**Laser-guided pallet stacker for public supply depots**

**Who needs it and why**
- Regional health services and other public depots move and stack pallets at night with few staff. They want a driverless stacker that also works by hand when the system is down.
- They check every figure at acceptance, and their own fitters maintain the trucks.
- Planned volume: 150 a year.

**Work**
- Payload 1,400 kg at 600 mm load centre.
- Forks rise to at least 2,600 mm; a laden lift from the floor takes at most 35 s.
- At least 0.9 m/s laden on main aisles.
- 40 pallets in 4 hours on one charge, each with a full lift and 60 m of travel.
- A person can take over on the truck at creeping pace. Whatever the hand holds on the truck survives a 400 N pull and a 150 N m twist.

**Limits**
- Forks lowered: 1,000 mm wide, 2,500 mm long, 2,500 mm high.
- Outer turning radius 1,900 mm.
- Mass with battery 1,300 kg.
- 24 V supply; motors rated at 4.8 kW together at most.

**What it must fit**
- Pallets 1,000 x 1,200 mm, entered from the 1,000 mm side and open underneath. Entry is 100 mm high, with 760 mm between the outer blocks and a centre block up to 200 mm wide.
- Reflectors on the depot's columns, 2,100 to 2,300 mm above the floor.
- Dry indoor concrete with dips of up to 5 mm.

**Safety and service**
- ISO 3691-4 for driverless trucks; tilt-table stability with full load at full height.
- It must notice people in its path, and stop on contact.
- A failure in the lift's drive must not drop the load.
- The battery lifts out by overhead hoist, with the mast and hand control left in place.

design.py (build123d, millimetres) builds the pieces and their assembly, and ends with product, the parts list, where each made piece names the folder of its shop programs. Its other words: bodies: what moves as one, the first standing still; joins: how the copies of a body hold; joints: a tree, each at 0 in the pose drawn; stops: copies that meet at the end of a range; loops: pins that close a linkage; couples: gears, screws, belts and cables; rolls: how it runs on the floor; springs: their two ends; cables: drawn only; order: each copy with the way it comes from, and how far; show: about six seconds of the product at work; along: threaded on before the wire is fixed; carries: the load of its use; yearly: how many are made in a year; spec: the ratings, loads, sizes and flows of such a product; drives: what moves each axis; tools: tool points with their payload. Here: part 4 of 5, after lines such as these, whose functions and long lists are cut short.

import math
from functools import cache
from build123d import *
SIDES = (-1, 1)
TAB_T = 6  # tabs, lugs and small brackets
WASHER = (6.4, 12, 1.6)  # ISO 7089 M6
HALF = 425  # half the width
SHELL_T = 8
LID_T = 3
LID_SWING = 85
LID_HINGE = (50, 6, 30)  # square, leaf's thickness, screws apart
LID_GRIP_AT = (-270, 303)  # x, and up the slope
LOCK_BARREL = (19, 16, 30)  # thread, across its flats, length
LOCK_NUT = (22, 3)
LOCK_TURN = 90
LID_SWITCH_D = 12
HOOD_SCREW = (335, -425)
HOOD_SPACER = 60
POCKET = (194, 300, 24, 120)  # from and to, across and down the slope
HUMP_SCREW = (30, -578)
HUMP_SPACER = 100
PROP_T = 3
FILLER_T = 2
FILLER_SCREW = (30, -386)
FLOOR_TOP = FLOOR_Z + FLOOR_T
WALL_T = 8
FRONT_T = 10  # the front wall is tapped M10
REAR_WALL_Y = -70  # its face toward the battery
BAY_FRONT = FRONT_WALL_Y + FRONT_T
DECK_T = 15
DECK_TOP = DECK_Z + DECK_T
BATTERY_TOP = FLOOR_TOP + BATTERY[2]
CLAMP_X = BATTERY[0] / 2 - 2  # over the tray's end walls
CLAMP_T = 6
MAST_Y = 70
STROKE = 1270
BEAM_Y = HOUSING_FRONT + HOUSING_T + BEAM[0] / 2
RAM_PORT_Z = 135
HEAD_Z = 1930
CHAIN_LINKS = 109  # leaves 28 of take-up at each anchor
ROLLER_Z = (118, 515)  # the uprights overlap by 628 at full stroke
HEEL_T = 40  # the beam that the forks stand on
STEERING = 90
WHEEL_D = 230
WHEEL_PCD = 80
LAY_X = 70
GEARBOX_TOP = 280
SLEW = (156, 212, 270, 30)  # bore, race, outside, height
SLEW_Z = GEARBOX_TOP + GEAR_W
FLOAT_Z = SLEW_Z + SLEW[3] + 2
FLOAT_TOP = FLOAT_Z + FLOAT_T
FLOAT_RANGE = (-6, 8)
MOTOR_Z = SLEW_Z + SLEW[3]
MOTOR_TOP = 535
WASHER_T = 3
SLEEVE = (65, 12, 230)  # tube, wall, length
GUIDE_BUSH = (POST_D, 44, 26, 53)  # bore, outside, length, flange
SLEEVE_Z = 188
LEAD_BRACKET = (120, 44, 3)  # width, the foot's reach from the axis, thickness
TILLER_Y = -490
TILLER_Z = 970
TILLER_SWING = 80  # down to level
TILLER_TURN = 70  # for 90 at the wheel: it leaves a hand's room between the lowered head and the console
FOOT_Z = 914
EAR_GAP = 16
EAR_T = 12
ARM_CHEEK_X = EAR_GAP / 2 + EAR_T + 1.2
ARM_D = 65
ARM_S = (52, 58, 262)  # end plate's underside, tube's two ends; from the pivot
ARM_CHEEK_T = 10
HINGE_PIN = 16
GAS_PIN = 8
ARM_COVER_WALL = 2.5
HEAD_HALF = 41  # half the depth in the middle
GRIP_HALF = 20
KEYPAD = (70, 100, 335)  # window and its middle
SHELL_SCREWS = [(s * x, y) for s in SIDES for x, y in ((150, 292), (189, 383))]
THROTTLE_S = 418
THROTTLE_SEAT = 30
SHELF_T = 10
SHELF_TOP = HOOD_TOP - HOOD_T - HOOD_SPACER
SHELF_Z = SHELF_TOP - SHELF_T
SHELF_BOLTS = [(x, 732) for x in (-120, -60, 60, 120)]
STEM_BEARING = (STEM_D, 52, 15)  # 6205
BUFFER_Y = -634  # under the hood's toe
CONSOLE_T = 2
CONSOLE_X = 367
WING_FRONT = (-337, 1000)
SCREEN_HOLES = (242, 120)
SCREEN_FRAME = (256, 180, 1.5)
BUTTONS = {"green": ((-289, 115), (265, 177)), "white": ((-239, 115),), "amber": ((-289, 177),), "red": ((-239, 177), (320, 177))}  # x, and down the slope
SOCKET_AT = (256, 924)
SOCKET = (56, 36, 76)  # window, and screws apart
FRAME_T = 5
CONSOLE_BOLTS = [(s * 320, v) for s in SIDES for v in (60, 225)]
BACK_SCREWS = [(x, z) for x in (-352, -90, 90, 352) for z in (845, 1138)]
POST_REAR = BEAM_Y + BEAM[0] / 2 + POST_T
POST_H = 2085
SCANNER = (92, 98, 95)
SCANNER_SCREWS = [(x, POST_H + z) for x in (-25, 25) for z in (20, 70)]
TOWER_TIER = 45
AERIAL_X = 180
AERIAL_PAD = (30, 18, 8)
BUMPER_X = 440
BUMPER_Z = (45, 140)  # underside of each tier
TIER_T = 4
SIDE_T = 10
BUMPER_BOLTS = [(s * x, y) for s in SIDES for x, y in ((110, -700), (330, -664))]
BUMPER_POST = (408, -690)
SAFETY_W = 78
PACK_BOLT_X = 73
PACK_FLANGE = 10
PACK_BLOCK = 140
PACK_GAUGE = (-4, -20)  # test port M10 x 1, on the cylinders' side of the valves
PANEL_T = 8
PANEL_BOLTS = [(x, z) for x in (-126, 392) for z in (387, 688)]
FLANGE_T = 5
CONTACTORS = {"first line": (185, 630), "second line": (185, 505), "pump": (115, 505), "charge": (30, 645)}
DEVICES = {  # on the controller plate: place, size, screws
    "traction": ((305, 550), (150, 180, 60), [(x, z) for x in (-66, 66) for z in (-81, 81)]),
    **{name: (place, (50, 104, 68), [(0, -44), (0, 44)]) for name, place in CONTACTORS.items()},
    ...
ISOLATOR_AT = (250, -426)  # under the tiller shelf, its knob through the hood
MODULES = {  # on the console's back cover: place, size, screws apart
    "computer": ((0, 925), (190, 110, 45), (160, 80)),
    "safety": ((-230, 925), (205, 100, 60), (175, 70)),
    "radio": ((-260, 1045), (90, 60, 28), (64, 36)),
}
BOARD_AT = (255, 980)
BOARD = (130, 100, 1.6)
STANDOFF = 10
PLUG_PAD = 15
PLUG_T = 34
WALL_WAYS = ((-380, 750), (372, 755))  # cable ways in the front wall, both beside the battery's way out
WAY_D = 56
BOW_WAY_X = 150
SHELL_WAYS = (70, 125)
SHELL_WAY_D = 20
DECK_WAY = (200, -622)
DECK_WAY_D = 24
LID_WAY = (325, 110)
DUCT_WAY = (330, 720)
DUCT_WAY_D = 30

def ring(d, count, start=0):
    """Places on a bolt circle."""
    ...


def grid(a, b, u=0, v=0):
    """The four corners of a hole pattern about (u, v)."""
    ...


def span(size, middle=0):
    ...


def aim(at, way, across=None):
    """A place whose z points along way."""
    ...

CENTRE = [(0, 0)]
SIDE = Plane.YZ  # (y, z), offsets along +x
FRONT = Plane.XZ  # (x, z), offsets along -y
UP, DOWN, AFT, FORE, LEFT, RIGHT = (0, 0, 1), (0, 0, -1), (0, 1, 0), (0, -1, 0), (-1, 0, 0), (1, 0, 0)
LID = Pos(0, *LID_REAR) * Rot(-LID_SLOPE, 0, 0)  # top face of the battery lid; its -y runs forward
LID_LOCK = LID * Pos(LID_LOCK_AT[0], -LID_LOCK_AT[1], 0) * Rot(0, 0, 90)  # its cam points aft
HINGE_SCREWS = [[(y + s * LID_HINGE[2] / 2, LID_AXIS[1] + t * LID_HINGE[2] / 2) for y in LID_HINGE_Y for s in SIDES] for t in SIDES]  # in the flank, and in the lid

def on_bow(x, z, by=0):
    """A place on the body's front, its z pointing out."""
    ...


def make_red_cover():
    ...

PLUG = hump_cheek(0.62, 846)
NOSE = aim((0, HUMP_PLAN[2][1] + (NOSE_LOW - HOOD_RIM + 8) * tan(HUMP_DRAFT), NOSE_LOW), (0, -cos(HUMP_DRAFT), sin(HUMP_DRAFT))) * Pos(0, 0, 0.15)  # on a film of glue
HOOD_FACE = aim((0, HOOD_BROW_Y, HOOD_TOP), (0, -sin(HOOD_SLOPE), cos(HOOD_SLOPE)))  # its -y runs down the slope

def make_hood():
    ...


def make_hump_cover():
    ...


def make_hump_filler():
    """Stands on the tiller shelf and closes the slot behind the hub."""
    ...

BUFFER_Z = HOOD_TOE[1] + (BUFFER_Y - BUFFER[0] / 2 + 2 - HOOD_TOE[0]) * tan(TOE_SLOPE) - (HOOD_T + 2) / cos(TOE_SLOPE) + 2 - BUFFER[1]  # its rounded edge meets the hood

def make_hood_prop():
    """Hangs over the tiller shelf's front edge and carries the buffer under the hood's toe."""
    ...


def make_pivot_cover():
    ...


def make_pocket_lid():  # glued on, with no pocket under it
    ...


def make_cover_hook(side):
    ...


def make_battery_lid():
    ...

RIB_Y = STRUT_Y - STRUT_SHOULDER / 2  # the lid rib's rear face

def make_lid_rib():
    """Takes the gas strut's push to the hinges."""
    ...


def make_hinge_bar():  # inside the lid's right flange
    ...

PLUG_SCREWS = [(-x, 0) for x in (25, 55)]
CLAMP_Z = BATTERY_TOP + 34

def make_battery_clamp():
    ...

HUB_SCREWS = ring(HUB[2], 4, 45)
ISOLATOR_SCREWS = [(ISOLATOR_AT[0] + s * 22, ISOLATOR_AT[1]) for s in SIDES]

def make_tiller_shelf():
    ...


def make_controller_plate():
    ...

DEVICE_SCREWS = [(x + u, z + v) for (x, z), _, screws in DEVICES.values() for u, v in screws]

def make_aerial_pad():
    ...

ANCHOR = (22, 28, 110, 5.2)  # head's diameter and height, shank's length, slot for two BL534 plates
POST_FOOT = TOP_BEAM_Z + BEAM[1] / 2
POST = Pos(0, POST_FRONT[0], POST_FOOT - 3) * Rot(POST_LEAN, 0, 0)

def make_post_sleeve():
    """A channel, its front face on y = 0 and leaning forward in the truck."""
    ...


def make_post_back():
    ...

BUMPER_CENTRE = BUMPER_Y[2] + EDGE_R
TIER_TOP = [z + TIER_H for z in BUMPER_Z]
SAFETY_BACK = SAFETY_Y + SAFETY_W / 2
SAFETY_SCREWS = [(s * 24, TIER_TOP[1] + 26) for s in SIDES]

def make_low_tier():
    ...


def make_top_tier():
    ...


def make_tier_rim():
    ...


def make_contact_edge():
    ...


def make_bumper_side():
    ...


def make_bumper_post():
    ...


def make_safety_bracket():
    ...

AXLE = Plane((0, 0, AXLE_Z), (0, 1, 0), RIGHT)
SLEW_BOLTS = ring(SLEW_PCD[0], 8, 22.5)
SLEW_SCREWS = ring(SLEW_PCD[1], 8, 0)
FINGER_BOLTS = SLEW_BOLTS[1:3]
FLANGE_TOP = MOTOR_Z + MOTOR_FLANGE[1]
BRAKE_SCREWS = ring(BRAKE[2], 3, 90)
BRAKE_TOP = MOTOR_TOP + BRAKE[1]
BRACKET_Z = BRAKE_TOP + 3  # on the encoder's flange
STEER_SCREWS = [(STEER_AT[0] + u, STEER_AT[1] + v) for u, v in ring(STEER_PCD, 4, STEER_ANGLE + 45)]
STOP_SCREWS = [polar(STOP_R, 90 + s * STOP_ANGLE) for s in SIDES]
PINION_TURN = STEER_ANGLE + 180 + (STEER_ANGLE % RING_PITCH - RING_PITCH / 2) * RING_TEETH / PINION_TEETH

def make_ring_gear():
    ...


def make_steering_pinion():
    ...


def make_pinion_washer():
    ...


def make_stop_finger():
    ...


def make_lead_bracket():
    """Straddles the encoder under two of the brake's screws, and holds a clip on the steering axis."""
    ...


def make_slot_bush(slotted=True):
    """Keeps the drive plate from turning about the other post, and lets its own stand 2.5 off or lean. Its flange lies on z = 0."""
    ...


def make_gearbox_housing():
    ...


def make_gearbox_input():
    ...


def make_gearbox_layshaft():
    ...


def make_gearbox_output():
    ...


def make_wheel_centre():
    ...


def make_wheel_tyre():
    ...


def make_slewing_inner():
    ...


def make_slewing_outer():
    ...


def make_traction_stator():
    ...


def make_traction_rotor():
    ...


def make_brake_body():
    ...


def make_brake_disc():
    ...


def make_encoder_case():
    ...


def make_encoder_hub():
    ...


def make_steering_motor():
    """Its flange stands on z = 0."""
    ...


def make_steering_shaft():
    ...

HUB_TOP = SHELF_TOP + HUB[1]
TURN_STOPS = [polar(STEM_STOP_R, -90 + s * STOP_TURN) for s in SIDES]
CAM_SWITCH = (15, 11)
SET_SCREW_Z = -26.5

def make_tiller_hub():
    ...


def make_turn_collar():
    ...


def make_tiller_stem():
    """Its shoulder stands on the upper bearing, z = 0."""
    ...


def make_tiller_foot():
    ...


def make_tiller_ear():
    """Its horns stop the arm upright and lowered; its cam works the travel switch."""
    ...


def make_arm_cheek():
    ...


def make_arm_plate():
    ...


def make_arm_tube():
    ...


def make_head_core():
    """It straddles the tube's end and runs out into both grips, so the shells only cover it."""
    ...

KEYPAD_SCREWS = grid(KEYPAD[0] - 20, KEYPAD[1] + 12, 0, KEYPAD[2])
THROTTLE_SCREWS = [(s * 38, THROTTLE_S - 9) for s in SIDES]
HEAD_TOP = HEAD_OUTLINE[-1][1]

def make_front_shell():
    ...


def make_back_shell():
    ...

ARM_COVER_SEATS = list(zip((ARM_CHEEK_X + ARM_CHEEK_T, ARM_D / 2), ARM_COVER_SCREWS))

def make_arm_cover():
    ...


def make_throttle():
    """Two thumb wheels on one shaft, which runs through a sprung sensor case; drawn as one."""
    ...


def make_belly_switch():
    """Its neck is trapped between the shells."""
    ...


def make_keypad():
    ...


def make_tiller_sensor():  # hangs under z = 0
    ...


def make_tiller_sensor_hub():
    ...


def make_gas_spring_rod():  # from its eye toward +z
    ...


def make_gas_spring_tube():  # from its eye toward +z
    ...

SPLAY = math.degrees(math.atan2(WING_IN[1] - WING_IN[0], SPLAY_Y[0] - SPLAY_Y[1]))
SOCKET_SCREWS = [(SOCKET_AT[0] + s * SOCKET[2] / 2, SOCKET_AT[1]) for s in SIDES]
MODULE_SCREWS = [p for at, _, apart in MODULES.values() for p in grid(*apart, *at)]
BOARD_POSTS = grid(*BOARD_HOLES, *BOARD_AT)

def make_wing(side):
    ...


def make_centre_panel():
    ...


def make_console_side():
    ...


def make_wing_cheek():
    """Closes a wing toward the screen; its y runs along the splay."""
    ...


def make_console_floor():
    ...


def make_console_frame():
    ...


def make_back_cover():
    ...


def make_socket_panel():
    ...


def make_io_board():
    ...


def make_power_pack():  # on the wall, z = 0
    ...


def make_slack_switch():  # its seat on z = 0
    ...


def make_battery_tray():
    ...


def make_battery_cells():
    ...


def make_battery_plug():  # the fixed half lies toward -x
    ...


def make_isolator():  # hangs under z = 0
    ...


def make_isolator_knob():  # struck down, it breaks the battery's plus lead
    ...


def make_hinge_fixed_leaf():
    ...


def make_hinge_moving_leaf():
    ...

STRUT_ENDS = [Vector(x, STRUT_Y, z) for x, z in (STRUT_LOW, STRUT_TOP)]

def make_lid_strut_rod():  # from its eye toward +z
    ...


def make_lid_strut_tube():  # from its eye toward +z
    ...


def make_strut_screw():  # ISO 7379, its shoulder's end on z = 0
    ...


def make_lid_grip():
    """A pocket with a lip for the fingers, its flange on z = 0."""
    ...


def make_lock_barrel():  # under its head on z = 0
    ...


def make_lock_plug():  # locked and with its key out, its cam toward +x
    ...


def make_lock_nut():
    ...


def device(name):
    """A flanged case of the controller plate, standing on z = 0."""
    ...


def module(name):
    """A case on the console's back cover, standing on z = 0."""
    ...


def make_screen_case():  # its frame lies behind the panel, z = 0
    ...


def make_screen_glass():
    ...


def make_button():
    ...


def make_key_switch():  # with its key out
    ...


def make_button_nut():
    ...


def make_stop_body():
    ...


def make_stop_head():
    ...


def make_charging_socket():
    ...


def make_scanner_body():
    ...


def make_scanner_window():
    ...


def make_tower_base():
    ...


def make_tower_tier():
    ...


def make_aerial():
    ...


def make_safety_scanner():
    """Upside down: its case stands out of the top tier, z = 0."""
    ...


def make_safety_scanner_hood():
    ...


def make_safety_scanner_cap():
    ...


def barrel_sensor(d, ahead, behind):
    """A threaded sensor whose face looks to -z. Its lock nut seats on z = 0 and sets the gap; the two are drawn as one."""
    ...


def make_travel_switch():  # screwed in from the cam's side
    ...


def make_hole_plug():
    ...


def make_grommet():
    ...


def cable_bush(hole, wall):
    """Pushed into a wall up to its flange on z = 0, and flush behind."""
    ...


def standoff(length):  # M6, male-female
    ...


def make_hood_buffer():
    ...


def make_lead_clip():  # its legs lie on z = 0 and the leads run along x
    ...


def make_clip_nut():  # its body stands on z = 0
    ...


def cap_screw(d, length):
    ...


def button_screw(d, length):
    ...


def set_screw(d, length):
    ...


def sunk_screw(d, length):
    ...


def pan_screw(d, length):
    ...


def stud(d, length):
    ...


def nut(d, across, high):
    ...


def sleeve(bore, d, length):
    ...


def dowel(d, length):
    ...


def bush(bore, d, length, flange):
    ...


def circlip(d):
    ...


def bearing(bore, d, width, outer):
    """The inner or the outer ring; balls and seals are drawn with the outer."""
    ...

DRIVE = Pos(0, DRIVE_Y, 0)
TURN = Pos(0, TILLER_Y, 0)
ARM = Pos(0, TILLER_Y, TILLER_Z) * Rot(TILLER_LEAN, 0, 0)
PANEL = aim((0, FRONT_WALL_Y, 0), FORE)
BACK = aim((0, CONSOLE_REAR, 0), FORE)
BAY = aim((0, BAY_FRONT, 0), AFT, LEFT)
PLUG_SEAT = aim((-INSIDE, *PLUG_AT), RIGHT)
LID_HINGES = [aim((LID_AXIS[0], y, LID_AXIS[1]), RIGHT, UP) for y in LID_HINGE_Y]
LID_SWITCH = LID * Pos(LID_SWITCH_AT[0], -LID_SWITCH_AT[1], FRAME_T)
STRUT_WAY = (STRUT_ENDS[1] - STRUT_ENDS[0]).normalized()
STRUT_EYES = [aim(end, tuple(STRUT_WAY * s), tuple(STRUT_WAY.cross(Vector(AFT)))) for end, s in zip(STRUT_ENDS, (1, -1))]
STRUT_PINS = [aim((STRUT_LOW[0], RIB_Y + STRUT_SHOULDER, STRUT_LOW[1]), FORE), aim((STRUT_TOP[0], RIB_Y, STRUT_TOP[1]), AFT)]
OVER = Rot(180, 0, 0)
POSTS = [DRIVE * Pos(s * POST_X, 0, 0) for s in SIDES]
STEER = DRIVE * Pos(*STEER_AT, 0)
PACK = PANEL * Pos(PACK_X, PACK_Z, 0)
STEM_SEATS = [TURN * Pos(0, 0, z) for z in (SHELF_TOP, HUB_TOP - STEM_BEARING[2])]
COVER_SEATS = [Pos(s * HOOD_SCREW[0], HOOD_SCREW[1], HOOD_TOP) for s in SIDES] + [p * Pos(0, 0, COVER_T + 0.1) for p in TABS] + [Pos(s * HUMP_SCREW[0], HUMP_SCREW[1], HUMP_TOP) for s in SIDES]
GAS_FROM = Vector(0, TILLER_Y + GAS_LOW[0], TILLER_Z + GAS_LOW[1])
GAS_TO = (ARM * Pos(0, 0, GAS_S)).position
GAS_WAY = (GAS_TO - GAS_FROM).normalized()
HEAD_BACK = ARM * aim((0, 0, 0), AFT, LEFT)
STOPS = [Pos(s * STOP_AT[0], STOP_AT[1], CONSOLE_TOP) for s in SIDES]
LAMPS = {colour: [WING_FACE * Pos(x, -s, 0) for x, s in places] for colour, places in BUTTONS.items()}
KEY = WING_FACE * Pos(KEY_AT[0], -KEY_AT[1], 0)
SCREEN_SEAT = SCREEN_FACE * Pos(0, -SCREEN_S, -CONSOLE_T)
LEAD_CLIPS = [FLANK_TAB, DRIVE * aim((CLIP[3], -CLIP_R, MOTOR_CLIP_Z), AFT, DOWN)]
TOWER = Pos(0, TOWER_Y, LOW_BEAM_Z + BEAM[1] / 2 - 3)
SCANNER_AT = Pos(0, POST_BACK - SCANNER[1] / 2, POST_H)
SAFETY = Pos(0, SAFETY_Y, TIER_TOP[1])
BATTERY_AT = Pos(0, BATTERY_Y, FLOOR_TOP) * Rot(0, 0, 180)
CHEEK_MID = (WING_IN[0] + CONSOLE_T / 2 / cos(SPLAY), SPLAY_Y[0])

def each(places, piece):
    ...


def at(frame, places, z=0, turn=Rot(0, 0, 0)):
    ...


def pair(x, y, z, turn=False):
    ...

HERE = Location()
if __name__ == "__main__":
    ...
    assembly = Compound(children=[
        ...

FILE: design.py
        *each([POSTS[0] * q for q in (Pos(0, 0, SLEEVE_Z) * OVER, Pos(0, 0, SLEEVE_Z + SLEEVE[2]))], bush(*GUIDE_BUSH)),  # Guide bush
        POSTS[1] * Pos(0, 0, SLEEVE_Z) * OVER * make_slot_bush(),  # Slot bush-1
        *each(at(DRIVE, STOP_SCREWS, FLOAT_TOP), cap_screw(10, 12)),  # Steering stop
        DRIVE * Pos(0, 0, SLEW_Z) * make_slewing_outer(),  # Slewing outer ring-1
        DRIVE * Pos(0, 0, SLEW_Z) * make_slewing_inner(),  # Slewing inner ring-1
        *each(at(DRIVE, SLEW_SCREWS, FLOAT_TOP), sunk_screw(8, 30)),  # Slewing screw
        DRIVE * Pos(0, 0, GEARBOX_TOP) * make_ring_gear(),  # Ring gear-1
        DRIVE * make_gearbox_housing(),  # Gearbox-1
        DRIVE * make_gearbox_input(),  # Gearbox input-1
        DRIVE * Pos(LAY_X, 0, 0) * make_gearbox_layshaft(),  # Gearbox layshaft-1
        DRIVE * make_gearbox_output(),  # Gearbox output-1
        DRIVE * make_wheel_centre(),  # Wheel centre-1
        DRIVE * make_wheel_tyre(),  # Wheel tyre-1
        *each(at(DRIVE * AXLE.location, ring(WHEEL_PCD, 5), -4, OVER), cap_screw(10, 30)),  # Wheel bolt
        DRIVE * make_traction_stator(),  # Traction motor-1
        DRIVE * make_traction_rotor(),  # Traction rotor-1
        *each(at(DRIVE, [p for p in SLEW_BOLTS if p not in FINGER_BOLTS], FLANGE_TOP), cap_screw(8, 80)),  # Motor bolt
        DRIVE * Pos(0, 0, FLANGE_TOP) * make_stop_finger(),  # Stop finger-1
        *each(at(DRIVE, FINGER_BOLTS, FLANGE_TOP + TAB_T), cap_screw(8, 90)),  # Finger bolt
        DRIVE * Pos(0, 0, MOTOR_TOP) * make_brake_body(),  # Brake-1
        DRIVE * Pos(0, 0, MOTOR_TOP) * make_brake_disc(),  # Brake disc-1
        DRIVE * Pos(0, 0, BRAKE_TOP) * make_encoder_case(),  # Traction encoder-1
        DRIVE * Pos(0, 0, BRAKE_TOP) * make_encoder_hub(),  # Traction encoder hub-1
        *each(at(DRIVE, BRAKE_SCREWS[:1], BRACKET_Z) + at(DRIVE, BRAKE_SCREWS[1:], BRACKET_Z + LEAD_BRACKET[2]), cap_screw(6, 65)),  # Brake screw
        DRIVE * Pos(0, 0, BRACKET_Z) * make_lead_bracket(),  # Lead bracket-1
        LEAD_CLIPS[1] * Pos(0, 0, -LEAD_BRACKET[2]) * OVER * make_clip_nut(),  # Clip nut-1
        *each(LEAD_CLIPS, make_lead_clip()),  # Lead clip
        *each([p * Pos(0, 0, 2) for p in LEAD_CLIPS], button_screw(6, 10)),  # Clip screw
        STEER * Pos(0, 0, FLOAT_TOP) * make_steering_motor(),  # Steering motor-1
        STEER * Pos(0, 0, FLOAT_TOP) * Rot(0, 0, PINION_TURN) * make_steering_shaft(),  # Steering shaft-1
        *each(at(DRIVE, STEER_SCREWS, FLOAT_TOP + 8), cap_screw(6, 20)),  # Steering motor screw
        STEER * Pos(0, 0, GEARBOX_TOP) * Rot(0, 0, PINION_TURN) * make_steering_pinion(),  # Steering pinion-1
        STEER * Pos(0, 0, GEARBOX_TOP - WASHER_T) * make_pinion_washer(),  # Pinion washer-1
        STEER * Pos(0, 0, GEARBOX_TOP - WASHER_T) * OVER * cap_screw(8, 20),  # Pinion screw-1
        # Hydraulics, supply and controllers
        PACK * make_power_pack(),  # Power pack-1
        PACK * Pos(*PACK_GAUGE, PACK_BLOCK) * make_slack_switch(),  # Slack switch-1
        *each(at(PACK, [(s * PACK_BOLT_X, 0) for s in SIDES], PACK_FLANGE) + at(PANEL, SHELF_BOLTS, SHELF_T), cap_screw(10, 20)),  # Wall bolt
        PANEL * make_controller_plate(),  # Controller plate-1
        *each(at(PANEL, PANEL_BOLTS, PANEL_T), cap_screw(6, 16)),  # Plate screw
        PANEL * Pos(*DEVICES["traction"][0], PANEL_T) * device("traction"),  # Traction controller-1
        *each(at(PANEL, CONTACTORS.values(), PANEL_T), device("pump")),  # Contactor
        PANEL * Pos(*DEVICES["drive fuses"][0], PANEL_T) * device("drive fuses"),  # Drive fuses-1
        PANEL * Pos(*DEVICES["precharge"][0], PANEL_T) * device("precharge"),  # Precharge relay-1
        PANEL * Pos(*DEVICES["branches"][0], PANEL_T) * device("branches"),  # Branch fuses-1
        PANEL * Pos(*DEVICES["fuse"][0], PANEL_T) * device("fuse"),  # Main fuse-1
        PANEL * Pos(*DEVICES["steering"][0], PANEL_T) * device("steering"),  # Steering drive-1
        PANEL * Pos(*DEVICES["converter"][0], PANEL_T) * device("converter"),  # Converter-1
        PANEL * Pos(*DEVICES["horn"][0], PANEL_T) * device("horn"),  # Horn-1
        *each(at(PANEL, DEVICE_SCREWS, PANEL_T + FLANGE_T), cap_screw(5, 12)),  # Device screw
        Pos(*ISOLATOR_AT, SHELF_Z) * make_isolator(),  # Isolator-1
        Pos(*ISOLATOR_AT, SHELF_Z) * make_isolator_knob(),  # Isolator knob-1
        *each(at(HERE, ISOLATOR_SCREWS, SHELF_TOP), cap_screw(6, 20)),  # Isolator screw
        BATTERY_AT * make_battery_tray(),  # Battery tray-1
        BATTERY_AT * make_battery_cells(),  # Battery cells-1
        *each(pair(CLAMP_X, BAY_FRONT, BATTERY_TOP), make_battery_clamp()),  # Battery clamp
        *each(at(BAY, [(-s * CLAMP_X, CLAMP_Z) for s in SIDES], CLAMP_T), cap_screw(8, 16)),  # Clamp screw
        PLUG_SEAT * Pos(0, 0, PLUG_PAD) * make_battery_plug(),  # Battery plug-1
        *each(at(PLUG_SEAT, PLUG_SCREWS, PLUG_PAD + PLUG_T), cap_screw(6, 45)),  # Plug screw
        *each(at(PANEL, WALL_WAYS), cable_bush(WAY_D, FRONT_T)),  # Wall bush
        aim((DUCT_WAY[0], REAR_WALL_Y, DUCT_WAY[1]), FORE) * cable_bush(DUCT_WAY_D, WALL_T),  # Duct bush-1
        Pos(*DECK_WAY, DECK_TOP) * cable_bush(DECK_WAY_D, DECK_T),  # Deck bush-1
        *each([on_bow(BOW_WAY_X, z) for z in SHELL_WAYS], cable_bush(SHELL_WAY_D, SHELL_T)),  # Bow bush
        # Covers
        HERE * make_hood(),  # Hood-1
        HERE * make_hump_cover(),  # Hump cover-1
        HERE * make_hump_filler(),  # Hump filler-1
        *each(pair(*FILLER_SCREW, SHELF_TOP + FILLER_T), button_screw(6, 10)),  # Filler screw
        NOSE * make_pivot_cover(),  # Pivot cover-1
        *each([HOOD_FACE * Pos(s * sum(POCKET[:2]) / 2, -POCKET[2], 0) for s in SIDES], make_pocket_lid()),  # Pocket lid
        PLUG * make_hole_plug(),  # Hole plug-1
        *each(pair(*HOOD_SCREW, SHELF_TOP), standoff(HOOD_SPACER)),  # Hood spacer
        HERE * make_hood_prop(),  # Hood prop-1
        *each(pair(*HUMP_SCREW, SHELF_TOP + PROP_T), standoff(HUMP_SPACER)),  # Hump spacer
        Pos(0, BUFFER_Y, BUFFER_Z) * make_hood_buffer(),  # Hood buffer-1
        *each(COVER_SEATS, sleeve(*WASHER)),  # Cover washer
        *each([p * Pos(0, 0, WASHER[2]) for p in COVER_SEATS], button_screw(6, 12)),  # Cover screw
        HERE * make_red_cover(),  # Red cover-1
        HERE * make_cover_hook(-1),  # Left hook-1
        HERE * make_cover_hook(1),  # Right hook-1
        # Tiller
        HERE * make_tiller_shelf(),  # Tiller shelf-1
        TURN * Pos(0, 0, SHELF_TOP) * make_tiller_hub(),  # Tiller hub-1
        *each(at(TURN, HUB_SCREWS, SHELF_Z, OVER), cap_screw(8, 20)),  # Hub screw
        *each(at(TURN, TURN_STOPS, HUB_TOP), cap_screw(10, 12)),  # Turn stop
        *each(STEM_SEATS, bearing(*STEM_BEARING, False)),  # Stem bearing inner
        *each(STEM_SEATS, bearing(*STEM_BEARING, True)),  # Stem bearing outer
        TURN * Pos(0, 0, HUB_TOP) * make_tiller_stem(),  # Tiller stem-1
        TURN * Pos(0, 0, SHELF_TOP - 1.25) * circlip(25),  # Stem circlip-1
        TURN * Pos(0, 0, SHELF_Z) * make_tiller_sensor(),  # Tiller sensor-1
        TURN * Pos(0, 0, SHELF_Z) * make_tiller_sensor_hub(),  # Tiller sensor hub-1
        TURN * aim((0, -14.98, SHELF_Z + SET_SCREW_Z), FORE) * set_screw(4, 5),  # Set screw-1
        *each(at(TURN, [(s * 36, 0) for s in SIDES], SHELF_Z - 4, OVER), cap_screw(4, 12)),  # Sensor screw
        TURN * Pos(0, 0, FOOT_Z) * make_tiller_foot(),  # Tiller foot-1
        TURN * Pos(0, 0, HUB_TOP + 2) * make_turn_collar(),  # Turn collar-1
        *each(pair((EAR_GAP + EAR_T) / 2, TILLER_Y, TILLER_Z), make_tiller_ear()),  # Tiller ear
        *each([aim((s * (EAR_GAP / 2 + EAR_T), TILLER_Y, TILLER_Z), (s, 0, 0)) for s in SIDES], bush(HINGE_PIN, HINGE_PIN + 2, 12, 24)),  # Hinge bush
        aim((-30, TILLER_Y, TILLER_Z), RIGHT) * dowel(HINGE_PIN, 60),  # Hinge pin-1
        aim(GAS_FROM - Vector(20, 0, 0), RIGHT) * dowel(GAS_PIN, 40),  # Low gas pin-1
        aim(GAS_TO - Vector(32.5, 0, 0), RIGHT) * dowel(GAS_PIN, ARM_D),  # Top gas pin-1
        aim(GAS_FROM, tuple(GAS_WAY)) * make_gas_spring_rod(),  # Gas spring rod-1
        aim(GAS_TO, tuple(-GAS_WAY)) * make_gas_spring_tube(),  # Gas spring tube-1
        *each([ARM * Pos(s * (ARM_CHEEK_X + ARM_CHEEK_T / 2), 0, 0) for s in SIDES], make_arm_cheek()),  # Arm cheek
        ARM * make_arm_plate(),  # Arm plate-1
        ARM * make_arm_tube(),  # Arm tube-1
        ARM * make_head_core(),  # Head core-1
        *each([ARM * aim((0, 0, 0), (s, 0, 0), (0, s, 0)) for s in SIDES], make_arm_cover()),  # Arm cover
        *each([ARM * aim((s * (x + ARM_COVER_WALL), 0, z), (s, 0, 0)) for s in SIDES for x, z in ARM_COVER_SEATS], button_screw(4, 8)),  # Arm screw
        ARM * Pos(*CAM_SWITCH, ARM_S[0]) * OVER * make_travel_switch(),  # Travel switch-1
        ARM * aim((0, 0, 0), FORE) * make_front_shell(),  # Front shell-1
        HEAD_BACK * make_back_shell(),  # Back shell-1
        *each(at(HEAD_BACK, SHELL_SCREWS, GRIP_HALF), pan_screw(3.9, 32)),  # Shell screw
        HEAD_BACK * Pos(0, THROTTLE_S, 0) * make_throttle(),  # Throttle-1
        ARM * Pos(0, 0, HEAD_TOP) * make_belly_switch(),  # Belly switch-1
        HEAD_BACK * Pos(0, KEYPAD[2], HEAD_HALF) * make_keypad(),  # Keypad-1
        *each(at(HEAD_BACK, KEYPAD_SCREWS, HEAD_HALF + 3) + at(HEAD_BACK, THROTTLE_SCREWS, THROTTLE_SEAT - 3, OVER), pan_screw(2.9, 9.5)),  # Keypad screw
        # Console
        LID * make_battery_lid(),  # Battery lid-1
        Pos(0, RIB_Y, 0) * make_lid_rib(),  # Lid rib-1
        Pos(HALF - LID_T, 0, 0) * make_hinge_bar(),  # Hinge bar-1
        *each(LID_HINGES, make_hinge_fixed_leaf()),  # Fixed leaf
        *each(LID_HINGES, make_hinge_moving_leaf()),  # Moving leaf
        *each(at(SIDE.location, HINGE_SCREWS[0] + HINGE_SCREWS[1], HALF + LID_HINGE[1]), button_screw(6, 16)),  # Hinge screw
        STRUT_EYES[0] * make_lid_strut_rod(),  # Lid strut rod-1
        STRUT_EYES[1] * make_lid_strut_tube(),  # Lid strut tube-1
        *each(STRUT_PINS, make_strut_screw()),  # Strut screw
        LID * Pos(LID_GRIP_AT[0], -LID_GRIP_AT[1], 0) * make_lid_grip(),  # Lid grip-1
        LID_LOCK * make_lock_barrel(),  # Lid lock-1
        LID_LOCK * make_lock_plug(),  # Lid lock cam-1
        LID_LOCK * Pos(0, 0, -LID_T) * make_lock_nut(),  # Lid lock nut-1
        LID_SWITCH * barrel_sensor(LID_SWITCH_D, FRAME_T + LID_T, 36),  # Lid switch-1

        LID * Pos(LID_WAY[0], -LID_WAY[1], -LID_T) * OVER * cable_bush(WAY_D, LID_T),  # Lid bush-1
        LID * make_console_floor(),  # Console floor-1
        BACK * make_console_frame(),  # Console frame-1
        *each(pair(CONSOLE_X - CONSOLE_T / 2, 0, 0), make_console_side()),  # Console side
        HERE * make_wing(-1),  # Left wing-1
        HERE * make_wing(1),  # Right wing-1
        HERE * make_centre_panel(),  # Centre panel-1
        *each([Pos(s * CHEEK_MID[0], CHEEK_MID[1], 0) * Rot(0, 0, s * SPLAY) for s in SIDES], make_wing_cheek()),  # Wing cheek
        *each(at(LID, [(x, -v) for x, v in CONSOLE_BOLTS], -LID_T, OVER) + at(BACK, BACK_SCREWS, -CONSOLE_T, OVER), button_screw(5, 8)),  # Console screw
        SCREEN_SEAT * make_screen_case(),  # Touch screen-1
        SCREEN_SEAT * make_screen_glass(),  # Screen glass-1
        *each(at(SCREEN_SEAT, grid(*SCREEN_HOLES), CONSOLE_T, OVER), stud(4, 10)),  # Screen stud
        *each(at(SCREEN_SEAT, grid(*SCREEN_HOLES), -SCREEN_FRAME[2], OVER), nut(4, 7, 3.2)),  # Screen nut
        *each(LAMPS["green"], make_button()),  # Green button
        *each(LAMPS["white"], make_button()),  # White button
        *each(LAMPS["amber"], make_button()),  # Amber button
        *each(LAMPS["red"], make_button()),  # Red button
        KEY * make_key_switch(),  # Key switch-1
        *each(STOPS, make_stop_body()),  # Emergency stop
        *each(STOPS, make_stop_head()),  # Emergency stop head
        *each([p * Pos(0, 0, -CONSOLE_T) for places in (*LAMPS.values(), [KEY], STOPS) for p in places], make_button_nut()),  # Button nut
        Pos(0, WING_FRONT[0], 0) * make_socket_panel(),  # Socket panel-1
        aim((SOCKET_AT[0], WING_FRONT[0] - CONSOLE_T, SOCKET_AT[1]), FORE) * make_charging_socket(),  # Charging socket-1
        *each([aim((x, WING_FRONT[0] + CONSOLE_T, z), AFT) for x, z in SOCKET_SCREWS], button_screw(4, 10)),  # Socket screw
        BACK * make_back_cover(),  # Back cover-1
        BACK * Pos(*MODULES["computer"][0], 0) * module("computer"),  # Computer-1
        BACK * Pos(*MODULES["safety"][0], 0) * module("safety"),  # Safety controller-1
        BACK * Pos(*MODULES["radio"][0], 0) * module("radio"),  # Radio-1
        *each(at(BACK, MODULE_SCREWS, -CONSOLE_T, OVER), button_screw(4, 8)),  # Module screw
        *each(at(BACK, BOARD_POSTS, -CONSOLE_T), sleeve(3, 4.2, STANDOFF)),  # Board standoff
        BACK * Pos(*BOARD_AT, STANDOFF - CONSOLE_T) * make_io_board(),  # IO board-1
        *each(at(BACK, BOARD_POSTS, STANDOFF - CONSOLE_T + BOARD[2]), pan_screw(3, 6)),  # Board screw
        # Scanner post, tower, aerial
        Pos(0, POST_REAR, 0) * make_post_back(),  # Post back-1
        POST * make_post_sleeve(),  # Post sleeve-1
        *each([aim((x, POST_REAR, z), AFT) for x, z in SCANNER_SCREWS], button_screw(6, 10)),  # Post screw
        SCANNER_AT * make_scanner_body(),  # Navigation scanner-1
        SCANNER_AT * make_scanner_window(),  # Scanner window-1
        TOWER * make_tower_base(),  # Tower base-1
        TOWER * Pos(0, 0, 72) * make_tower_tier(),  # Green tier-1
        TOWER * Pos(0, 0, 72 + TOWER_TIER) * make_tower_tier(),  # Amber tier-1
        TOWER * Pos(0, 0, 72 + 2 * TOWER_TIER) * make_tower_tier(),  # Red tier-1
        Pos(AERIAL_X, BEAM_Y, POST_FOOT) * make_aerial_pad(),  # Aerial pad-1
        Pos(AERIAL_X, BEAM_Y, POST_FOOT + AERIAL_PAD[2]) * make_aerial(),  # Aerial-1
        Pos(0, BEAM_Y, POST_FOOT) * make_grommet(),  # Grommet-1
        # Bumper
        Pos(0, 0, TIER_TOP[0]) * make_low_tier(),  # Low tier-1
        Pos(0, 0, TIER_TOP[1]) * make_top_tier(),  # Top tier-1
        *each([Pos(0, BUMPER_CENTRE, z) for z in BUMPER_Z], make_tier_rim()),  # Tier rim
        *each([Pos(0, BUMPER_CENTRE, z) for z in BUMPER_Z], make_contact_edge()),  # Contact edge
        *each(pair(BUMPER_X - SIDE_T / 2, 0, 0), make_bumper_side()),  # Bumper side
        *each(pair(*BUMPER_POST, TIER_TOP[0]), make_bumper_post()),  # Bumper post
        Pos(0, SAFETY_BACK + TIER_T, 0) * make_safety_bracket(),  # Safety bracket-1
        SAFETY * make_safety_scanner(),  # Safety scanner-1
        SAFETY * make_safety_scanner_hood(),  # Safety scanner hood-1
        SAFETY * make_safety_scanner_cap(),  # Safety scanner cap-1
        *each([aim((x, SAFETY_BACK + TIER_T, z), AFT) for x, z in SAFETY_SCREWS], button_screw(5, 12)),  # Safety screw
        *each(at(HERE, BUMPER_BOLTS, TIER_TOP[1]), button_screw(8, 16)),  # Bumper screw
    ])

# Pieces

GREY, DARK, BLACK, FORK_GREY = "#3d3b3a paint", "#2b2a2a paint", "#171717 paint", "#57565a paint"
S235, S355, DC01 = "mild steel S235", "structural steel S355", "steel DC01"
ZINC = "zinc steel"


def made(material, finish, names):
    return {n: {"folder": n.lower().replace(" ", "_"), "material": material, "finish": finish} for n in names.split(", ")}


def unit(name, parts):
    """A bought unit. Each part: material, finish, grams and its threads."""
    return {n: {"bought": name, "material": m, "finish": f, "grams": g, **({"threads": list(t)} if t else {})} for n, (m, f, g, *t) in parts.items()}


COARSE = {4: 0.7, 5: 0.8, 6: 1, 8: 1.25, 10: 1.5, 12: 1.75, 16: 2}


def thread(d, places, mouth, end, plane=Plane.XY, male=False, pitch=None):
    return [{"male": male, "d": d, "pitch": pitch or COARSE[d], "from": tuple(plane.from_local_coords((*p, mouth))), "to": tuple(plane.from_local_coords((*p, end)))} for p in places]


PORT = Plane((0, 0, RAM_PORT_Z - FLOOR_TOP), RIGHT, FORE)
BUTTON_THREAD = thread(22, CENTRE, -0.5, -14, male=True, pitch=1.5)
STANDARD = {  # socket screws of class 10.9 or better, set with medium threadlocker in all tapped metal
    "ISO4762 M4x12": "Sensor screw", "ISO4762 M5x12": "Device screw",
    "ISO4762 M6x16": "Encoder screw, Plate screw", "ISO4762 M6x20": "Steering motor screw, Isolator screw", "ISO4762 M6x45": "Plug screw", "ISO4762 M6x65": "Brake screw",
    "ISO4762 M8x10": "Bogie stop", "ISO4762 M8x16": "Castor screw, Clamp screw", "ISO4762 M8x20": "Pinion screw, Hub screw", "ISO4762 M8x80": "Motor bolt", "ISO4762 M8x90": "Finger bolt",
    "ISO4762 M10x12": "Steering stop, Turn stop", "ISO4762 M10x20": "Wall bolt", "ISO4762 M10x30": "Wheel bolt",
    "ISO4762 M12x30": "Mast bolt", "ISO4762 M12x60": "Rod screw", "ISO4762 M16x40": "Post bolt",
    "ISO4017 M12x60": "Cap bolt",  # threaded to its head, it is 16 into the post before the spring begins to press
    "STUD M4x10": "Screen stud", "ISO4032 M4": "Screen nut", "ISO7380 M4x8": "Module screw, Arm screw", "ISO7380 M4x10": "Socket screw", "ISO7380 M5x8": "Console screw", "TAPPING 3.9x32": "Shell screw",
    "ISO7380 M5x12": "Safety screw", "ISO7380 M6x10": "Post screw, Clip screw, Filler screw", "ISO7380 M6x12": "Cover screw", "ISO7380 M6x16": "Hinge screw", "ISO7380 M8x16": "Bumper screw, Strap screw",
    "ISO10642 M8x30": "Slewing screw", "ISO7045 M3x6": "Board screw", "TAPPING 2.9x9.5": "Keypad screw", "STANDOFF M3x10": "Board standoff", "CLINCH M6": "Clip nut",
    "ISO4026 M4x5": "Set screw", "ISO4026 M5x10": "Axle screw", "ISO7089 M6": "Cover washer", "ISO4032 M16": "Anchor nut", "ISO4035 M16": "Lock nut", "BEARING 6205": "Stem bearing inner, Stem bearing outer",
    "DIN6799 5": "Chain pin clip", "ISO2338 8x40": "Low gas pin", "ISO2338 8x65": "Top gas pin", "ISO2338 16x60": "Hinge pin",
}
PIECES = {
    **made(S235, GREY, "Body shell, Deck, Front wall, Rear wall, Lid rail, Battery stop, Battery guide, Plug pad, Strut pad, Hook lug, Cover tab, Bumper ledge"),
    **made(S355, GREY, "Floor, Leg, Prong, Mast cheek"),
    **made(S355, DARK, "Outer upright, Mast pad, Top beam, Low beam, Inner upright, Mast head, Sheave hanger, Roller stub, Post back"),
    **made(S235, DARK, "Head housing, Tower bracket, Cable duct, Upright cap, Foot tie, Post sleeve, Aerial pad, Battery lid, Lid rib, Hinge bar, Hump filler, Cylinder strap"),
    **made(S355, FORK_GREY, "Carriage plate, Roller plate, Chain bar, Heel gusset, Heel beam, Fork, Fork rib"),
    **made(S235, FORK_GREY, "Fork nose, Eye tab, Guard, Guard collar"),
    **made(S235, BLACK, "Low tier, Top tier, Tier rim, Bumper side, Bumper post, Safety bracket, Drive plate, Guide sleeve, Slot sleeve, Tiller shelf"),
    **made(S235, "#232323 paint", "Tiller foot, Tiller ear, Arm cheek, Arm plate, Arm tube"),
    **made(S355, "#232323 paint", "Tiller stem, Turn collar, Head core"),
    **made(DC01, "#464547 paint", "Console floor, Console frame, Console side, Left wing, Right wing, Centre panel, Wing cheek, Back cover"),
    **made(DC01, "#e0101c paint", "Socket panel"),
    **made(S235, ZINC, "Sheave washer, Spring cap, Stop finger, Pinion washer, Battery clamp, Mast shim, Hood prop"),
    **made(S355, ZINC, "Bogie link"),
    **made("free-cutting steel 11SMnPb30", ZINC, "Sheave spacer, Tiller hub"),
    **made("steel C45", "blackened steel", "Roller axle, Bogie pin, Sheave pin, Sheave, Ring gear, Guide post"),
    **made("alloy steel 42CrMo4", "blackened steel", "Chain anchor, Steering pinion"),
    **made("case-hardening steel 16MnCr5", "steel", "Guide roller"),
    **made("phosphor bronze", "bronze", "Thrust pad, Slot bush"),
    **made("spring steel", "blue paint", "Drive spring"),
    **made("aluminium 5052-H32", "aluminium", "Controller plate"),
    **made("ABS", "#8e1418 plastic", "Red cover"),
    **made("ABS", "#282828 plastic", "Hood, Hump cover, Pivot cover, Pocket lid, Left hook, Right hook"),
    **made("PC-ABS", "#282828 plastic", "Front shell, Back shell, Arm cover"),
    **made("FR4", "green", "IO board"),
    **made(S235, ZINC, "Lead bracket"),
    **{n: {"bought": size} for size, names in STANDARD.items() for n in names.split(", ")},
    **unit("shaft circlip DIN 471 20 x 1.2, groove 19 x 1.3", {"Bogie circlip": ("spring steel", "blackened spring steel", 1.3)}),
    **unit("shaft circlip DIN 471 25 x 1.2, groove 23.9 x 1.3", {"Stem circlip": ("spring steel", "blackened spring steel", 1.9)}),
    **unit("shaft circlip DIN 471 30 x 1.5, groove 28.6 x 1.6", {"Mast circlip": ("spring steel", "blackened spring steel", 3.2)}),
    **unit("hardened anchor pin for BL534 leaf chain, 5.94 x 25, headed and grooved", {"Chain pin": ("hardened steel", "blackened steel", 6)}),
    **unit(f"leaf chain BL534, 3 x 4, {CHAIN_LINKS} pitches, 48.9 kN, inner links at both ends", {"Lift chain": ("hardened steel", "#b9bcc0 steel", 70), "Lift chain end": ("hardened steel", "#b9bcc0 steel", 70)}),
    **unit("shim ring DIN 988 20 x 28, 0.1 to 2 thick, chosen to suit", {"Pad shim": ("steel", "steel", 1.7)}),
    **unit("thick washer DIN 7349 M16, 17 x 40 x 6", {"Post washer": ("steel", ZINC, 48)}),
    **unit("shoulder screw ISO 7379 8 x 12, M6", {"Strut screw": ("steel", "blackened steel", 11, *thread(6, CENTRE, 0, -8, male=True))}),
    **unit("bolt-on hinge 50 x 50, stainless, pin 6, four holes for M6, 2 kN", {"Fixed leaf": ("stainless steel 316", "stainless steel", 70), "Moving leaf": ("stainless steel 316", "stainless steel", 60)}),
    **unit("gas spring with eyes 8/18, stroke 300, length 685, 300 N, damped both ways, with an end stop", {"Lid strut tube": (S235, "black paint", 230), "Lid strut rod": ("steel C35", "chrome", 155)}),
    **unit("snap-in recessed grip for a window of 100 x 30, sheet 3", {"Lid grip": ("PA6", "#0c0c0c plastic", 22)}),
    **unit("cam lock M19 x 1, 30 long, cam 40, for sheet 3, keyed alike", {
        "Lid lock": ("zinc die-cast", "chrome", 28.9, *thread(LOCK_BARREL[0], CENTRE, 0, -LOCK_BARREL[2], male=True, pitch=1)), "Lid lock cam": ("zinc die-cast, with a zinc steel cam", ZINC, 34.1),
        "Lid lock nut": (ZINC, ZINC, 3.2, *thread(LOCK_BARREL[0], CENTRE, 0, -LOCK_NUT[1], pitch=1))}),
    **unit("dowel pin ISO 8735 16 x 32, tapped M8 for pulling", {"Mast dowel": ("hardened steel", "steel", 40)}),
    **unit("flanged composite bush 40 x 44 x 26, flange 53", {"Guide bush": ("mild steel strip with sintered bronze and PTFE lining", "tin-plated steel", 62)}),
    **unit("flanged composite bush 16 x 18 x 12, flange 24", {"Hinge bush": ("mild steel strip with sintered bronze and PTFE lining", "tin-plated steel", 6)}),
    **unit("sealed full-complement cylindrical roller bearing NNF 5006, double-row, 30 x 55 x 34, static 67 kN", {"Mast bearing inner": ("bearing steel", "steel", 110), "Mast bearing outer": ("bearing steel", "steel", 240)}),
    **unit("slotted spring pin ISO 8752 8 x 65", {"Chain keeper": ("spring steel", "blackened spring steel", 15)}),
    **unit("polyurethane load wheel 80 x 70 with two 6204-2RS ball bearings, bore 20, 600 kg", {"Load roller": ("polyurethane on steel", "#8a3b1c plastic", 1000), "Load roller bearings": ("bearing steel", "steel", 330)}),
    **unit("swivel castor, top plate 140 x 110, 125 x 37 polyurethane, 300 kg", {"Castor plate": (ZINC, ZINC, 460), "Castor fork": (ZINC, ZINC, 430), "Castor wheel": ("polyurethane on nylon", "grey", 358)}),
    **unit("single-acting hydraulic cylinder 40/32 x 1270 for lift masts, with a stop tube of 150, 180 bar", {
        "Lift cylinder": ("steel", "#3a3a3c paint", 11500, *thread(16, CENTRE, 20, 6, PORT, pitch=1.5)),
        "Lift rod": ("steel, hard chromed", "chrome", 10500, *thread(12, CENTRE, HEAD_Z - FLOOR_TOP, HEAD_Z - FLOOR_TOP - 26))}),
    **unit("hose-burst valve M16 x 1.5 with tee, 10 l/min", {"Burst valve": ("steel", ZINC, 250, *thread(16, CENTRE, 0, -11, male=True, pitch=1.5))}),
    **unit("hydraulic power pack 24 V 3 kW, 7 l/min, 160 bar, 5 l tank, with check, relief and proportional lowering valves", {
        "Power pack": ("steel", "#59616b paint", 20500, *thread(10, [PACK_GAUGE], PACK_BLOCK, PACK_BLOCK - 12, pitch=1))}),
    **unit("hydraulic pressure switch M10 x 1, opens under 9 bar, proof to 300 bar, 24 V, two channels", {"Slack switch": ("steel", ZINC, 110, *thread(10, CENTRE, 0, -9, male=True, pitch=1))}),
    **unit("four-point slewing bearing 156 x 270 x 32, lip-sealed, static 150 kN", {
        "Slewing inner ring": ("bearing steel", "steel", 3700), "Slewing outer ring": ("bearing steel", "steel", 4900, *thread(8, SLEW_SCREWS, SLEW[3] + 2, SLEW[3] - 18))}),
    **unit("helical-bevel wheel gearbox 28.8:1, 450 N m, oil bath", {
        "Gearbox": ("cast iron", "#59616b paint", 14000, *thread(8, SLEW_BOLTS, GEARBOX_TOP, GEARBOX_TOP - 20)), "Gearbox input": ("steel", "steel", 250),
        "Gearbox layshaft": ("steel", "steel", 1600), "Gearbox output": ("steel", "steel", 2900, *thread(10, ring(WHEEL_PCD, 5), 10, 30, AXLE))}),
    **unit("drive wheel 230 x 70, polyurethane on cast iron, five holes, 1200 kg", {"Wheel centre": ("cast iron", "grey paint", 5300), "Wheel tyre": ("polyurethane", "#8a3b1c plastic", 1250)}),
    **unit("AC traction motor for 24 V, 1.5 kW, 6 N m, 2400 rpm", {
        "Traction motor": ("aluminium", "aluminium", 11500, *thread(6, BRAKE_SCREWS, MOTOR_TOP, MOTOR_TOP - 16)), "Traction rotor": ("steel", "steel", 6000)}),
    **unit("spring-applied brake 16 N m, 24 V, bore 20, 128 x 48.4", {"Brake": (S235, ZINC, 2344), "Brake disc": ("steel hub, aluminium disc with linings", "black linings", 255)}),
    **unit("hollow-shaft safety encoder, PL d, 24 V, two outputs of 1024 pulses, bore 12", {"Traction encoder": ("aluminium", "black plastic", 220), "Traction encoder hub": ("steel", "steel", 50)}),
    **unit("servo motor 24 V 200 W with planetary gearbox 64:1 and absolute safety encoder, 35 N m", {
        "Steering motor": ("aluminium", BLACK, 3200), "Steering shaft": ("steel", "steel", 330, *thread(8, CENTRE, GEARBOX_TOP - FLOAT_TOP + 0.5, GEARBOX_TOP - FLOAT_TOP + 20.5))}),
    **unit("traction battery 24 V 210 Ah, twelve sealed gel cells in a steel tray", {"Battery tray": ("steel", BLACK, 33000), "Battery cells": ("PP", "#77726f plastic", 157000)}),
    **unit("battery plug and socket 350 A, two poles for 70 mm2, keyed for 24 V", {"Battery plug": ("PC", "red plastic", 650)}),
    **unit("charging socket 24 V 80 A, touch-proof, two pilot and two auxiliary contacts, keyed, flange mounted", {"Charging socket": ("PA6", "#b9b4a8 plastic", 180, *thread(4, [(s * SOCKET[2] / 2, 0) for s in SIDES], 0, 8))}),
    **unit("AC motor controller 24 V 200 A, CAN, safe torque off, separate logic supply", {"Traction controller": ("aluminium", "black plastic", 1700)}),
    **unit("sealed DC contactor 24 V 400 A with a mirror contact", {"Contactor": ("steel", ZINC, 450)}),
    **unit("emergency battery disconnect 24 V 400 A, push to break, lockable", {"Isolator": ("PA6", "black plastic", 600, *thread(6, [(x - ISOLATOR_AT[0], 0) for x, _ in ISOLATOR_SCREWS], 0, -12), *thread(12, CENTRE, 0, -20))}),
    **unit("red mushroom knob 40 on a stem M12, for a battery disconnect", {"Isolator knob": ("PA6", "red plastic", 60, *thread(12, CENTRE, 0, -20, male=True))}),
    **unit("fuse 355 A in a covered holder", {"Main fuse": ("PA6", "black plastic", 150)}),
    **unit("covered holder with three fuses, 200 A, 160 A and 30 A", {"Drive fuses": ("PA6", "black plastic", 300)}),
    **unit("precharge relay 24 V with a resistor of 10 ohm, 50 W", {"Precharge relay": ("aluminium", "aluminium", 150)}),
    **unit("covered holder with three fuses, 100 A, 15 A and 5 A", {"Branch fuses": ("PA6", "black plastic", 180)}),
    **unit("servo drive 24 V 25 A, CAN, safe torque off, separate logic supply", {"Steering drive": ("aluminium", "aluminium", 550)}),
    **unit("isolated DC/DC converter 24 V to 24 V 200 W, current-limited, with remote on/off", {"Converter": ("aluminium", "aluminium", 450)}),
    **unit("horn 24 V 0.3 A", {"Horn": ("ABS", "black plastic", 120)}),
    **unit("fanless vehicle computer 24 V 30 W, CAN and Ethernet switch", {"Computer": ("aluminium", "aluminium", 1200, *thread(4, grid(*MODULES["computer"][2]), 0, 8))}),
    **unit("modular safety controller 24 V, PL e, with speed and angle monitoring, 40 inputs and 20 outputs of 2 A", {"Safety controller": ("PA6", "yellow plastic", 1000, *thread(4, grid(*MODULES["safety"][2]), 0, 8))}),
    **unit("wireless LAN client 24 V 5 W", {"Radio": ("aluminium", "blue paint", 220, *thread(4, grid(*MODULES["radio"][2]), 0, 8))}),
    **unit("open-frame touch screen 9.7 inch, 4:3, rear mounted, 24 V 10 W", {"Touch screen": ("aluminium", "#b4b6b8 paint", 900), "Screen glass": ("glass", "#bfc3c4 plastic", 160)}),
    **{f"{c.title()} button": {"bought": f"push button 22 mm, 1 NO, 24 V, {c}", "material": "PC", "finish": f"{tint} plastic", "grams": 30, "threads": BUTTON_THREAD}
       for c, tint in zip(BUTTONS, ("#2fa043", "white", "#f0b030", "#c82028"))},
    **unit("emergency stop button 22 mm, 40 mm head, twist release, 2 NC, one-piece body", {"Emergency stop": ("PA6", "#d8d8d0 plastic", 42, *BUTTON_THREAD), "Emergency stop head": ("PA6", "red plastic", 14)}),
    **unit("key switch 22 mm, off - hand - automatic, 1 NO and two channels for the mode, 24 V", {"Key switch": ("PA6", "black plastic", 56, *BUTTON_THREAD)}),
    **unit("panel nut M22 x 1.5", {"Button nut": ("PA6", "grey plastic", 4, *thread(22, CENTRE, 0, -5, pitch=1.5))}),
    **unit("navigation laser scanner 360 degrees, 24 V 12 W, Ethernet", {
        "Navigation scanner": ("aluminium", GREY, 1500, *thread(6, [(x, z - POST_H) for x, z in SCANNER_SCREWS], -SCANNER[1] / 2, 10 - SCANNER[1] / 2, FRONT)), "Scanner window": ("PC", "#b3241c plastic", 80)}),
    **unit("safety laser scanner 270 degrees, 24 V 5 W, two outputs, switched fields", {
        "Safety scanner": ("aluminium", "#3a86c8 paint", 500, *thread(5, [(x, z - TIER_TOP[1]) for x, z in SAFETY_SCREWS], -SAFETY_W / 2, 9 - SAFETY_W / 2, FRONT)),
        "Safety scanner hood": ("PC", "black plastic", 150), "Safety scanner cap": ("PC", "black plastic", 120)}),
    **unit("signal tower 50 mm, three tiers, LED 24 V 4 W", {
        "Tower base": ("PC", "black plastic", 130, *thread(16, CENTRE, 0, -6, male=True, pitch=1.5)),
        "Green tier": ("PC", "#10b040 plastic", 50), "Amber tier": ("PC", "#f5b010 plastic", 50), "Red tier": ("PC", "#e81020 plastic", 50)}),
    **unit("whip aerial 2.4 and 5 GHz, M8 stud", {"Aerial": ("TPU", "black plastic", 20, *thread(8, CENTRE, 0, -AERIAL_PAD[2], male=True))}),
    **unit("safety contact edge 48 x 14, self-adhesive, two channels", {"Contact edge": ("rubber EPDM", "black rubber", 500)}),
    **unit("photoelectric sensor M18 x 1, 24 V", {"Photocell": ("brass", "nickel", 60, *thread(18, CENTRE, 0, -16, male=True, pitch=1))}),
    **unit("photoelectric sensor M18 x 1, long barrel, 24 V", {"Pallet sensor": ("brass", "nickel", 70, *thread(18, CENTRE, 0, 1 - HEEL_T, male=True, pitch=1))}),
    **unit("inductive proximity switch M12 x 1, range 6 mm, 24 V", {"Proximity switch": ("brass", "nickel", 25, *thread(12, CENTRE, 0, -14.5, male=True, pitch=1))}),
    **unit("inductive safety switch M18 x 1, long barrel, range 8 mm, 24 V, two channels", {"Height switch": ("brass", "nickel", 80, *thread(18, CENTRE, 0, -30, male=True, pitch=1))}),
    **unit("inductive safety switch M12 x 1, flush, range 4 mm, 24 V, two channels", {"Lid switch": ("brass", "nickel", 30, *thread(LID_SWITCH_D, CENTRE, 0, -FRAME_T - LID_T, male=True, pitch=1))}),
    **unit("inductive safety switch M8 x 1, range 3 mm, 24 V, two channels", {"Travel switch": ("brass", "nickel", 10, *thread(8, CENTRE, 0, -20, male=True, pitch=1))}),
    **unit("draw-wire encoder 3 m, absolute, 24 V, CAN", {"Height encoder": ("aluminium", "aluminium", 700)}),
    **unit("hollow-shaft angle sensor, 24 V, two channels, bore 20, with a centring spring of 2 N m", {"Tiller sensor": ("aluminium", "black plastic", 120), "Tiller sensor hub": ("steel", "steel", 50, *thread(4, [(0, SET_SCREW_Z)], 15, 10, FRONT))}),
    **unit("gas spring 6/15, stroke 50, 185 between wide eyes 8.1 x 15, 400 N", {"Gas spring tube": (S235, "black paint", 58), "Gas spring rod": ("steel C35", "chrome", 33)}),
    **unit("butterfly throttle with two thumb wheels, Hall sensor, 24 V", {"Throttle": ("PA6", "#303030 plastic", 110)}),
    **unit("belly reversing switch, 24 V, 1 NO + 1 NC", {"Belly switch": ("PA6", "#d0202a plastic", 70)}),
    **unit("tiller keypad, five keys, 24 V, CAN", {"Keypad": ("PC", "#404040 plastic", 130)}),
    **unit("snap-in hole plug 25, head 42", {"Hole plug": ("PA6", "#0c0c0c plastic", 7)}),
    **unit("rubber grommet 6 x 12, panel 4", {"Grommet": ("rubber EPDM", "black rubber", 1)}),
    **unit("rubber buffer 25 x 22, one stud M6 x 10", {"Hood buffer": ("rubber NR", "black rubber", 20, *thread(6, CENTRE, 0, -10, male=True))}),
    **unit("pipe clip DIN 3016, 20 x 15, rubber-lined", {"Lead clip": (ZINC, ZINC, 16)}),
}
for name, length in (("Hood spacer", HOOD_SPACER), ("Hump spacer", HUMP_SPACER)):
    PIECES |= unit(f"hexagon standoff M6 x {length}, male-female", {name: ("steel", ZINC, round(0.66 * length), *thread(6, CENTRE, 0, -10, male=True), *thread(6, CENTRE, length, length - 14))})
for name, hole, wall in (("Wall bush", WAY_D, FRONT_T), ("Lid bush", WAY_D, LID_T), ("Duct bush", DUCT_WAY_D, WALL_T), ("Deck bush", DECK_WAY_D, DECK_T), ("Bow bush", SHELL_WAY_D, SHELL_T)):
    PIECES |= unit(f"ribbed push-in cable bush for a hole of {hole}, wall {wall}", {name: ("PA6", "black plastic", round(hole / 8))})
PIECES["Chain anchor"]["threads"] = thread(16, CENTRE, -5, -ANCHOR[2], male=True)
for clip in ("Bogie circlip", "Stem circlip", "Mast circlip", "Chain pin clip"):
    PIECES[clip]["flexible"] = True


def of(names):
    """Copies by name: "Deck, Leg 1-2, Prong 3" gives Deck-1, Leg-1, Leg-2, Prong-3."""
    copies = []
    for name in names.split(", "):
        piece, _, last = name.rpartition(" ")
        first, _, end = last.partition("-")
        copies += [f"{piece}-{k}" for k in range(int(first), int(end or first) + 1)] if first.isdigit() else [f"{name}-1"]
    return copies


def join(how, *pairs):
    """Each pair of lists, copy by copy; the copies of the longer list share those of the shorter."""
    found = []
    for a, b in (map(of, p) for p in pairs):
        count = max(len(a), len(b))
        found += [[a[k * len(a) // count], b[k * len(b) // count], how] for k in range(count)]
    return found


def joint(name, kind, on, moves, place, axis, limits=None, **more):
    return {"name": name, "type": kind, "on": on, "moves": moves, "at": tuple(place.position), "axis": axis, **({"range": limits} if limits else {}), **more}


# Bodies and joints

HANDS = ("left", "right")
BODIES = {
    "frame": of("Floor, Body shell"),
    "drive plate": of("Drive plate, Guide sleeve, Slot sleeve, Guide bush 1-2, Slot bush, Steering stop 1-2, Slewing outer ring, Slewing screw 1-8, Steering motor, Steering motor screw 1-4, Proximity switch 1"),
    "drive unit": of("Gearbox, Slewing inner ring, Ring gear, Traction motor, Motor bolt 1-6, Stop finger, Finger bolt 1-2, Brake, Traction encoder, Brake screw 1-3, Lead bracket, Clip nut, Lead clip 2, Clip screw 2"),
    "pinion": of("Steering shaft, Steering pinion, Pinion washer, Pinion screw"),
    "drive wheel": of("Gearbox output, Wheel centre, Wheel tyre, Wheel bolt 1-5"),
    "layshaft": of("Gearbox layshaft"),
    "rotor": of("Traction rotor, Gearbox input, Brake disc, Traction encoder hub"),
    "inner mast": of("Inner upright 1-2, Upright cap 1-2, Mast head, Foot tie, Sheave hanger 1-4, Lift rod 1-2, Rod screw 1-2, Roller stub 1-4, Mast bearing inner 1-4, Pad shim 1-4, Thrust pad 1-4, "
                     "Mast bearing inner 9-10, Mast circlip 1-2, Sheave spacer 1-2, Sheave washer 1-2, Sheave pin 1-2, Chain keeper 1-4"),
    "carriage": of("Carriage plate, Roller plate 1-2, Chain bar, Heel gusset 1-2, Heel beam, Fork 1-2, Fork nose 1-2, Fork rib 1-4, Eye tab 1-2, Photocell 1-2, Pallet sensor, Guard 1-2, Guard collar 1-2, Roller stub 5-8, "
                   "Mast bearing inner 5-8, Pad shim 5-8, Thrust pad 5-8, Chain anchor 3-4, Lift chain end 1-2, Chain pin 3-4, Chain pin clip 3-4, Anchor nut 3-4, Lock nut 3-4, Encoder screw 3"),
    "tiller foot": of("Tiller stem, Stem bearing inner 1-2, Stem circlip, Tiller sensor hub, Set screw, Tiller foot, Turn collar, Tiller ear 1-2, Hinge bush 1-2, Low gas pin"),
    "tiller": of("Arm tube, Head core, Arm plate, Arm cheek 1-2, Hinge pin, Top gas pin, Travel switch, Front shell, Back shell, Shell screw 1-4, Throttle, Belly switch, Keypad, Keypad screw 1-6, Arm cover 1-2, Arm screw 1-4"),
    "gas rod": of("Gas spring rod"),
    "gas tube": of("Gas spring tube"),
    "lid": of("Battery lid, Lid rib, Hinge bar, Moving leaf 1-2, Hinge screw 5-8, Strut screw 2, Lid grip, Lid lock, Lid lock nut, Lid switch, Lid bush, Console floor, Console frame, Console side 1-2, Left wing, Right wing, Centre panel, Wing cheek 1-2, "
              "Console screw 1-12, Touch screen, Screen glass, Screen stud 1-4, Screen nut 1-4, Green button 1-2, White button, Amber button, Red button 1-2, Key switch, Emergency stop 1-2, Emergency stop head 1-2, Button nut 1-9, "
              "Socket panel, Charging socket, Socket screw 1-2, Back cover, Computer, Safety controller, Radio, Module screw 1-12, Board standoff 1-4, IO board, Board screw 1-4"),
    "lock cam": of("Lid lock cam"),
    "strut rod": of("Lid strut rod"),
    "strut tube": of("Lid strut tube"),
}
JOINTS = [
    joint("float", "slide", "frame", "drive plate", POSTS[0] * Pos(0, 0, FLOAT_Z), UP, FLOAT_RANGE),
    joint("steering", "hinge", "drive plate", "drive unit", DRIVE * Pos(0, 0, SLEW_Z), UP, span(2 * STEERING)),
    joint("pinion", "hinge", "drive plate", "pinion", STEER * Pos(0, 0, FLOAT_TOP), UP),
    joint("traction", "hinge", "drive unit", "drive wheel", DRIVE * AXLE.location, LEFT),
    joint("layshaft", "hinge", "drive unit", "layshaft", DRIVE * Pos(LAY_X, 0, WHEEL_D), UP),
    joint("rotor", "hinge", "drive unit", "rotor", DRIVE * Pos(0, 0, MOTOR_Z), UP),
    joint("mast", "slide", "frame", "inner mast", Pos(0, MAST_Y, ROLLER_Z[1]), UP, (0, STROKE)),
    joint("forks", "slide", "inner mast", "carriage", Pos(0, MAST_Y, ROLLER_Z[1]), UP, (0, STROKE)),
    joint("tiller turn", "hinge", "frame", "tiller foot", TURN * Pos(0, 0, HUB_TOP), UP, span(2 * TILLER_TURN), holds_by="hand"),
    joint("tiller", "hinge", "tiller foot", "tiller", ARM, RIGHT, (0, TILLER_SWING), holds_by="hand"),
    joint("gas eye", "hinge", "tiller foot", "gas rod", Pos(GAS_FROM), RIGHT),
    joint("gas stroke", "slide", "gas rod", "gas tube", Pos((GAS_FROM + GAS_TO) / 2), tuple(GAS_WAY)),
    joint("lid", "hinge", "frame", "lid", LID_HINGES[0], AFT, (0, LID_SWING), holds_by="hand", after={"lid lock": LOCK_TURN}),
    joint("lid lock", "hinge", "lid", "lock cam", LID_LOCK, tuple(Plane(LID_LOCK).z_dir), (0, LOCK_TURN), holds_by=of("Lid lock, Lid lock cam")),
    joint("strut eye", "hinge", "frame", "strut rod", STRUT_EYES[0], AFT),
    joint("strut stroke", "slide", "strut rod", "strut tube", Pos((STRUT_ENDS[0] + STRUT_ENDS[1]) / 2), tuple(STRUT_WAY)),
]
WHEELS = [["traction", "Wheel tyre-1"]]
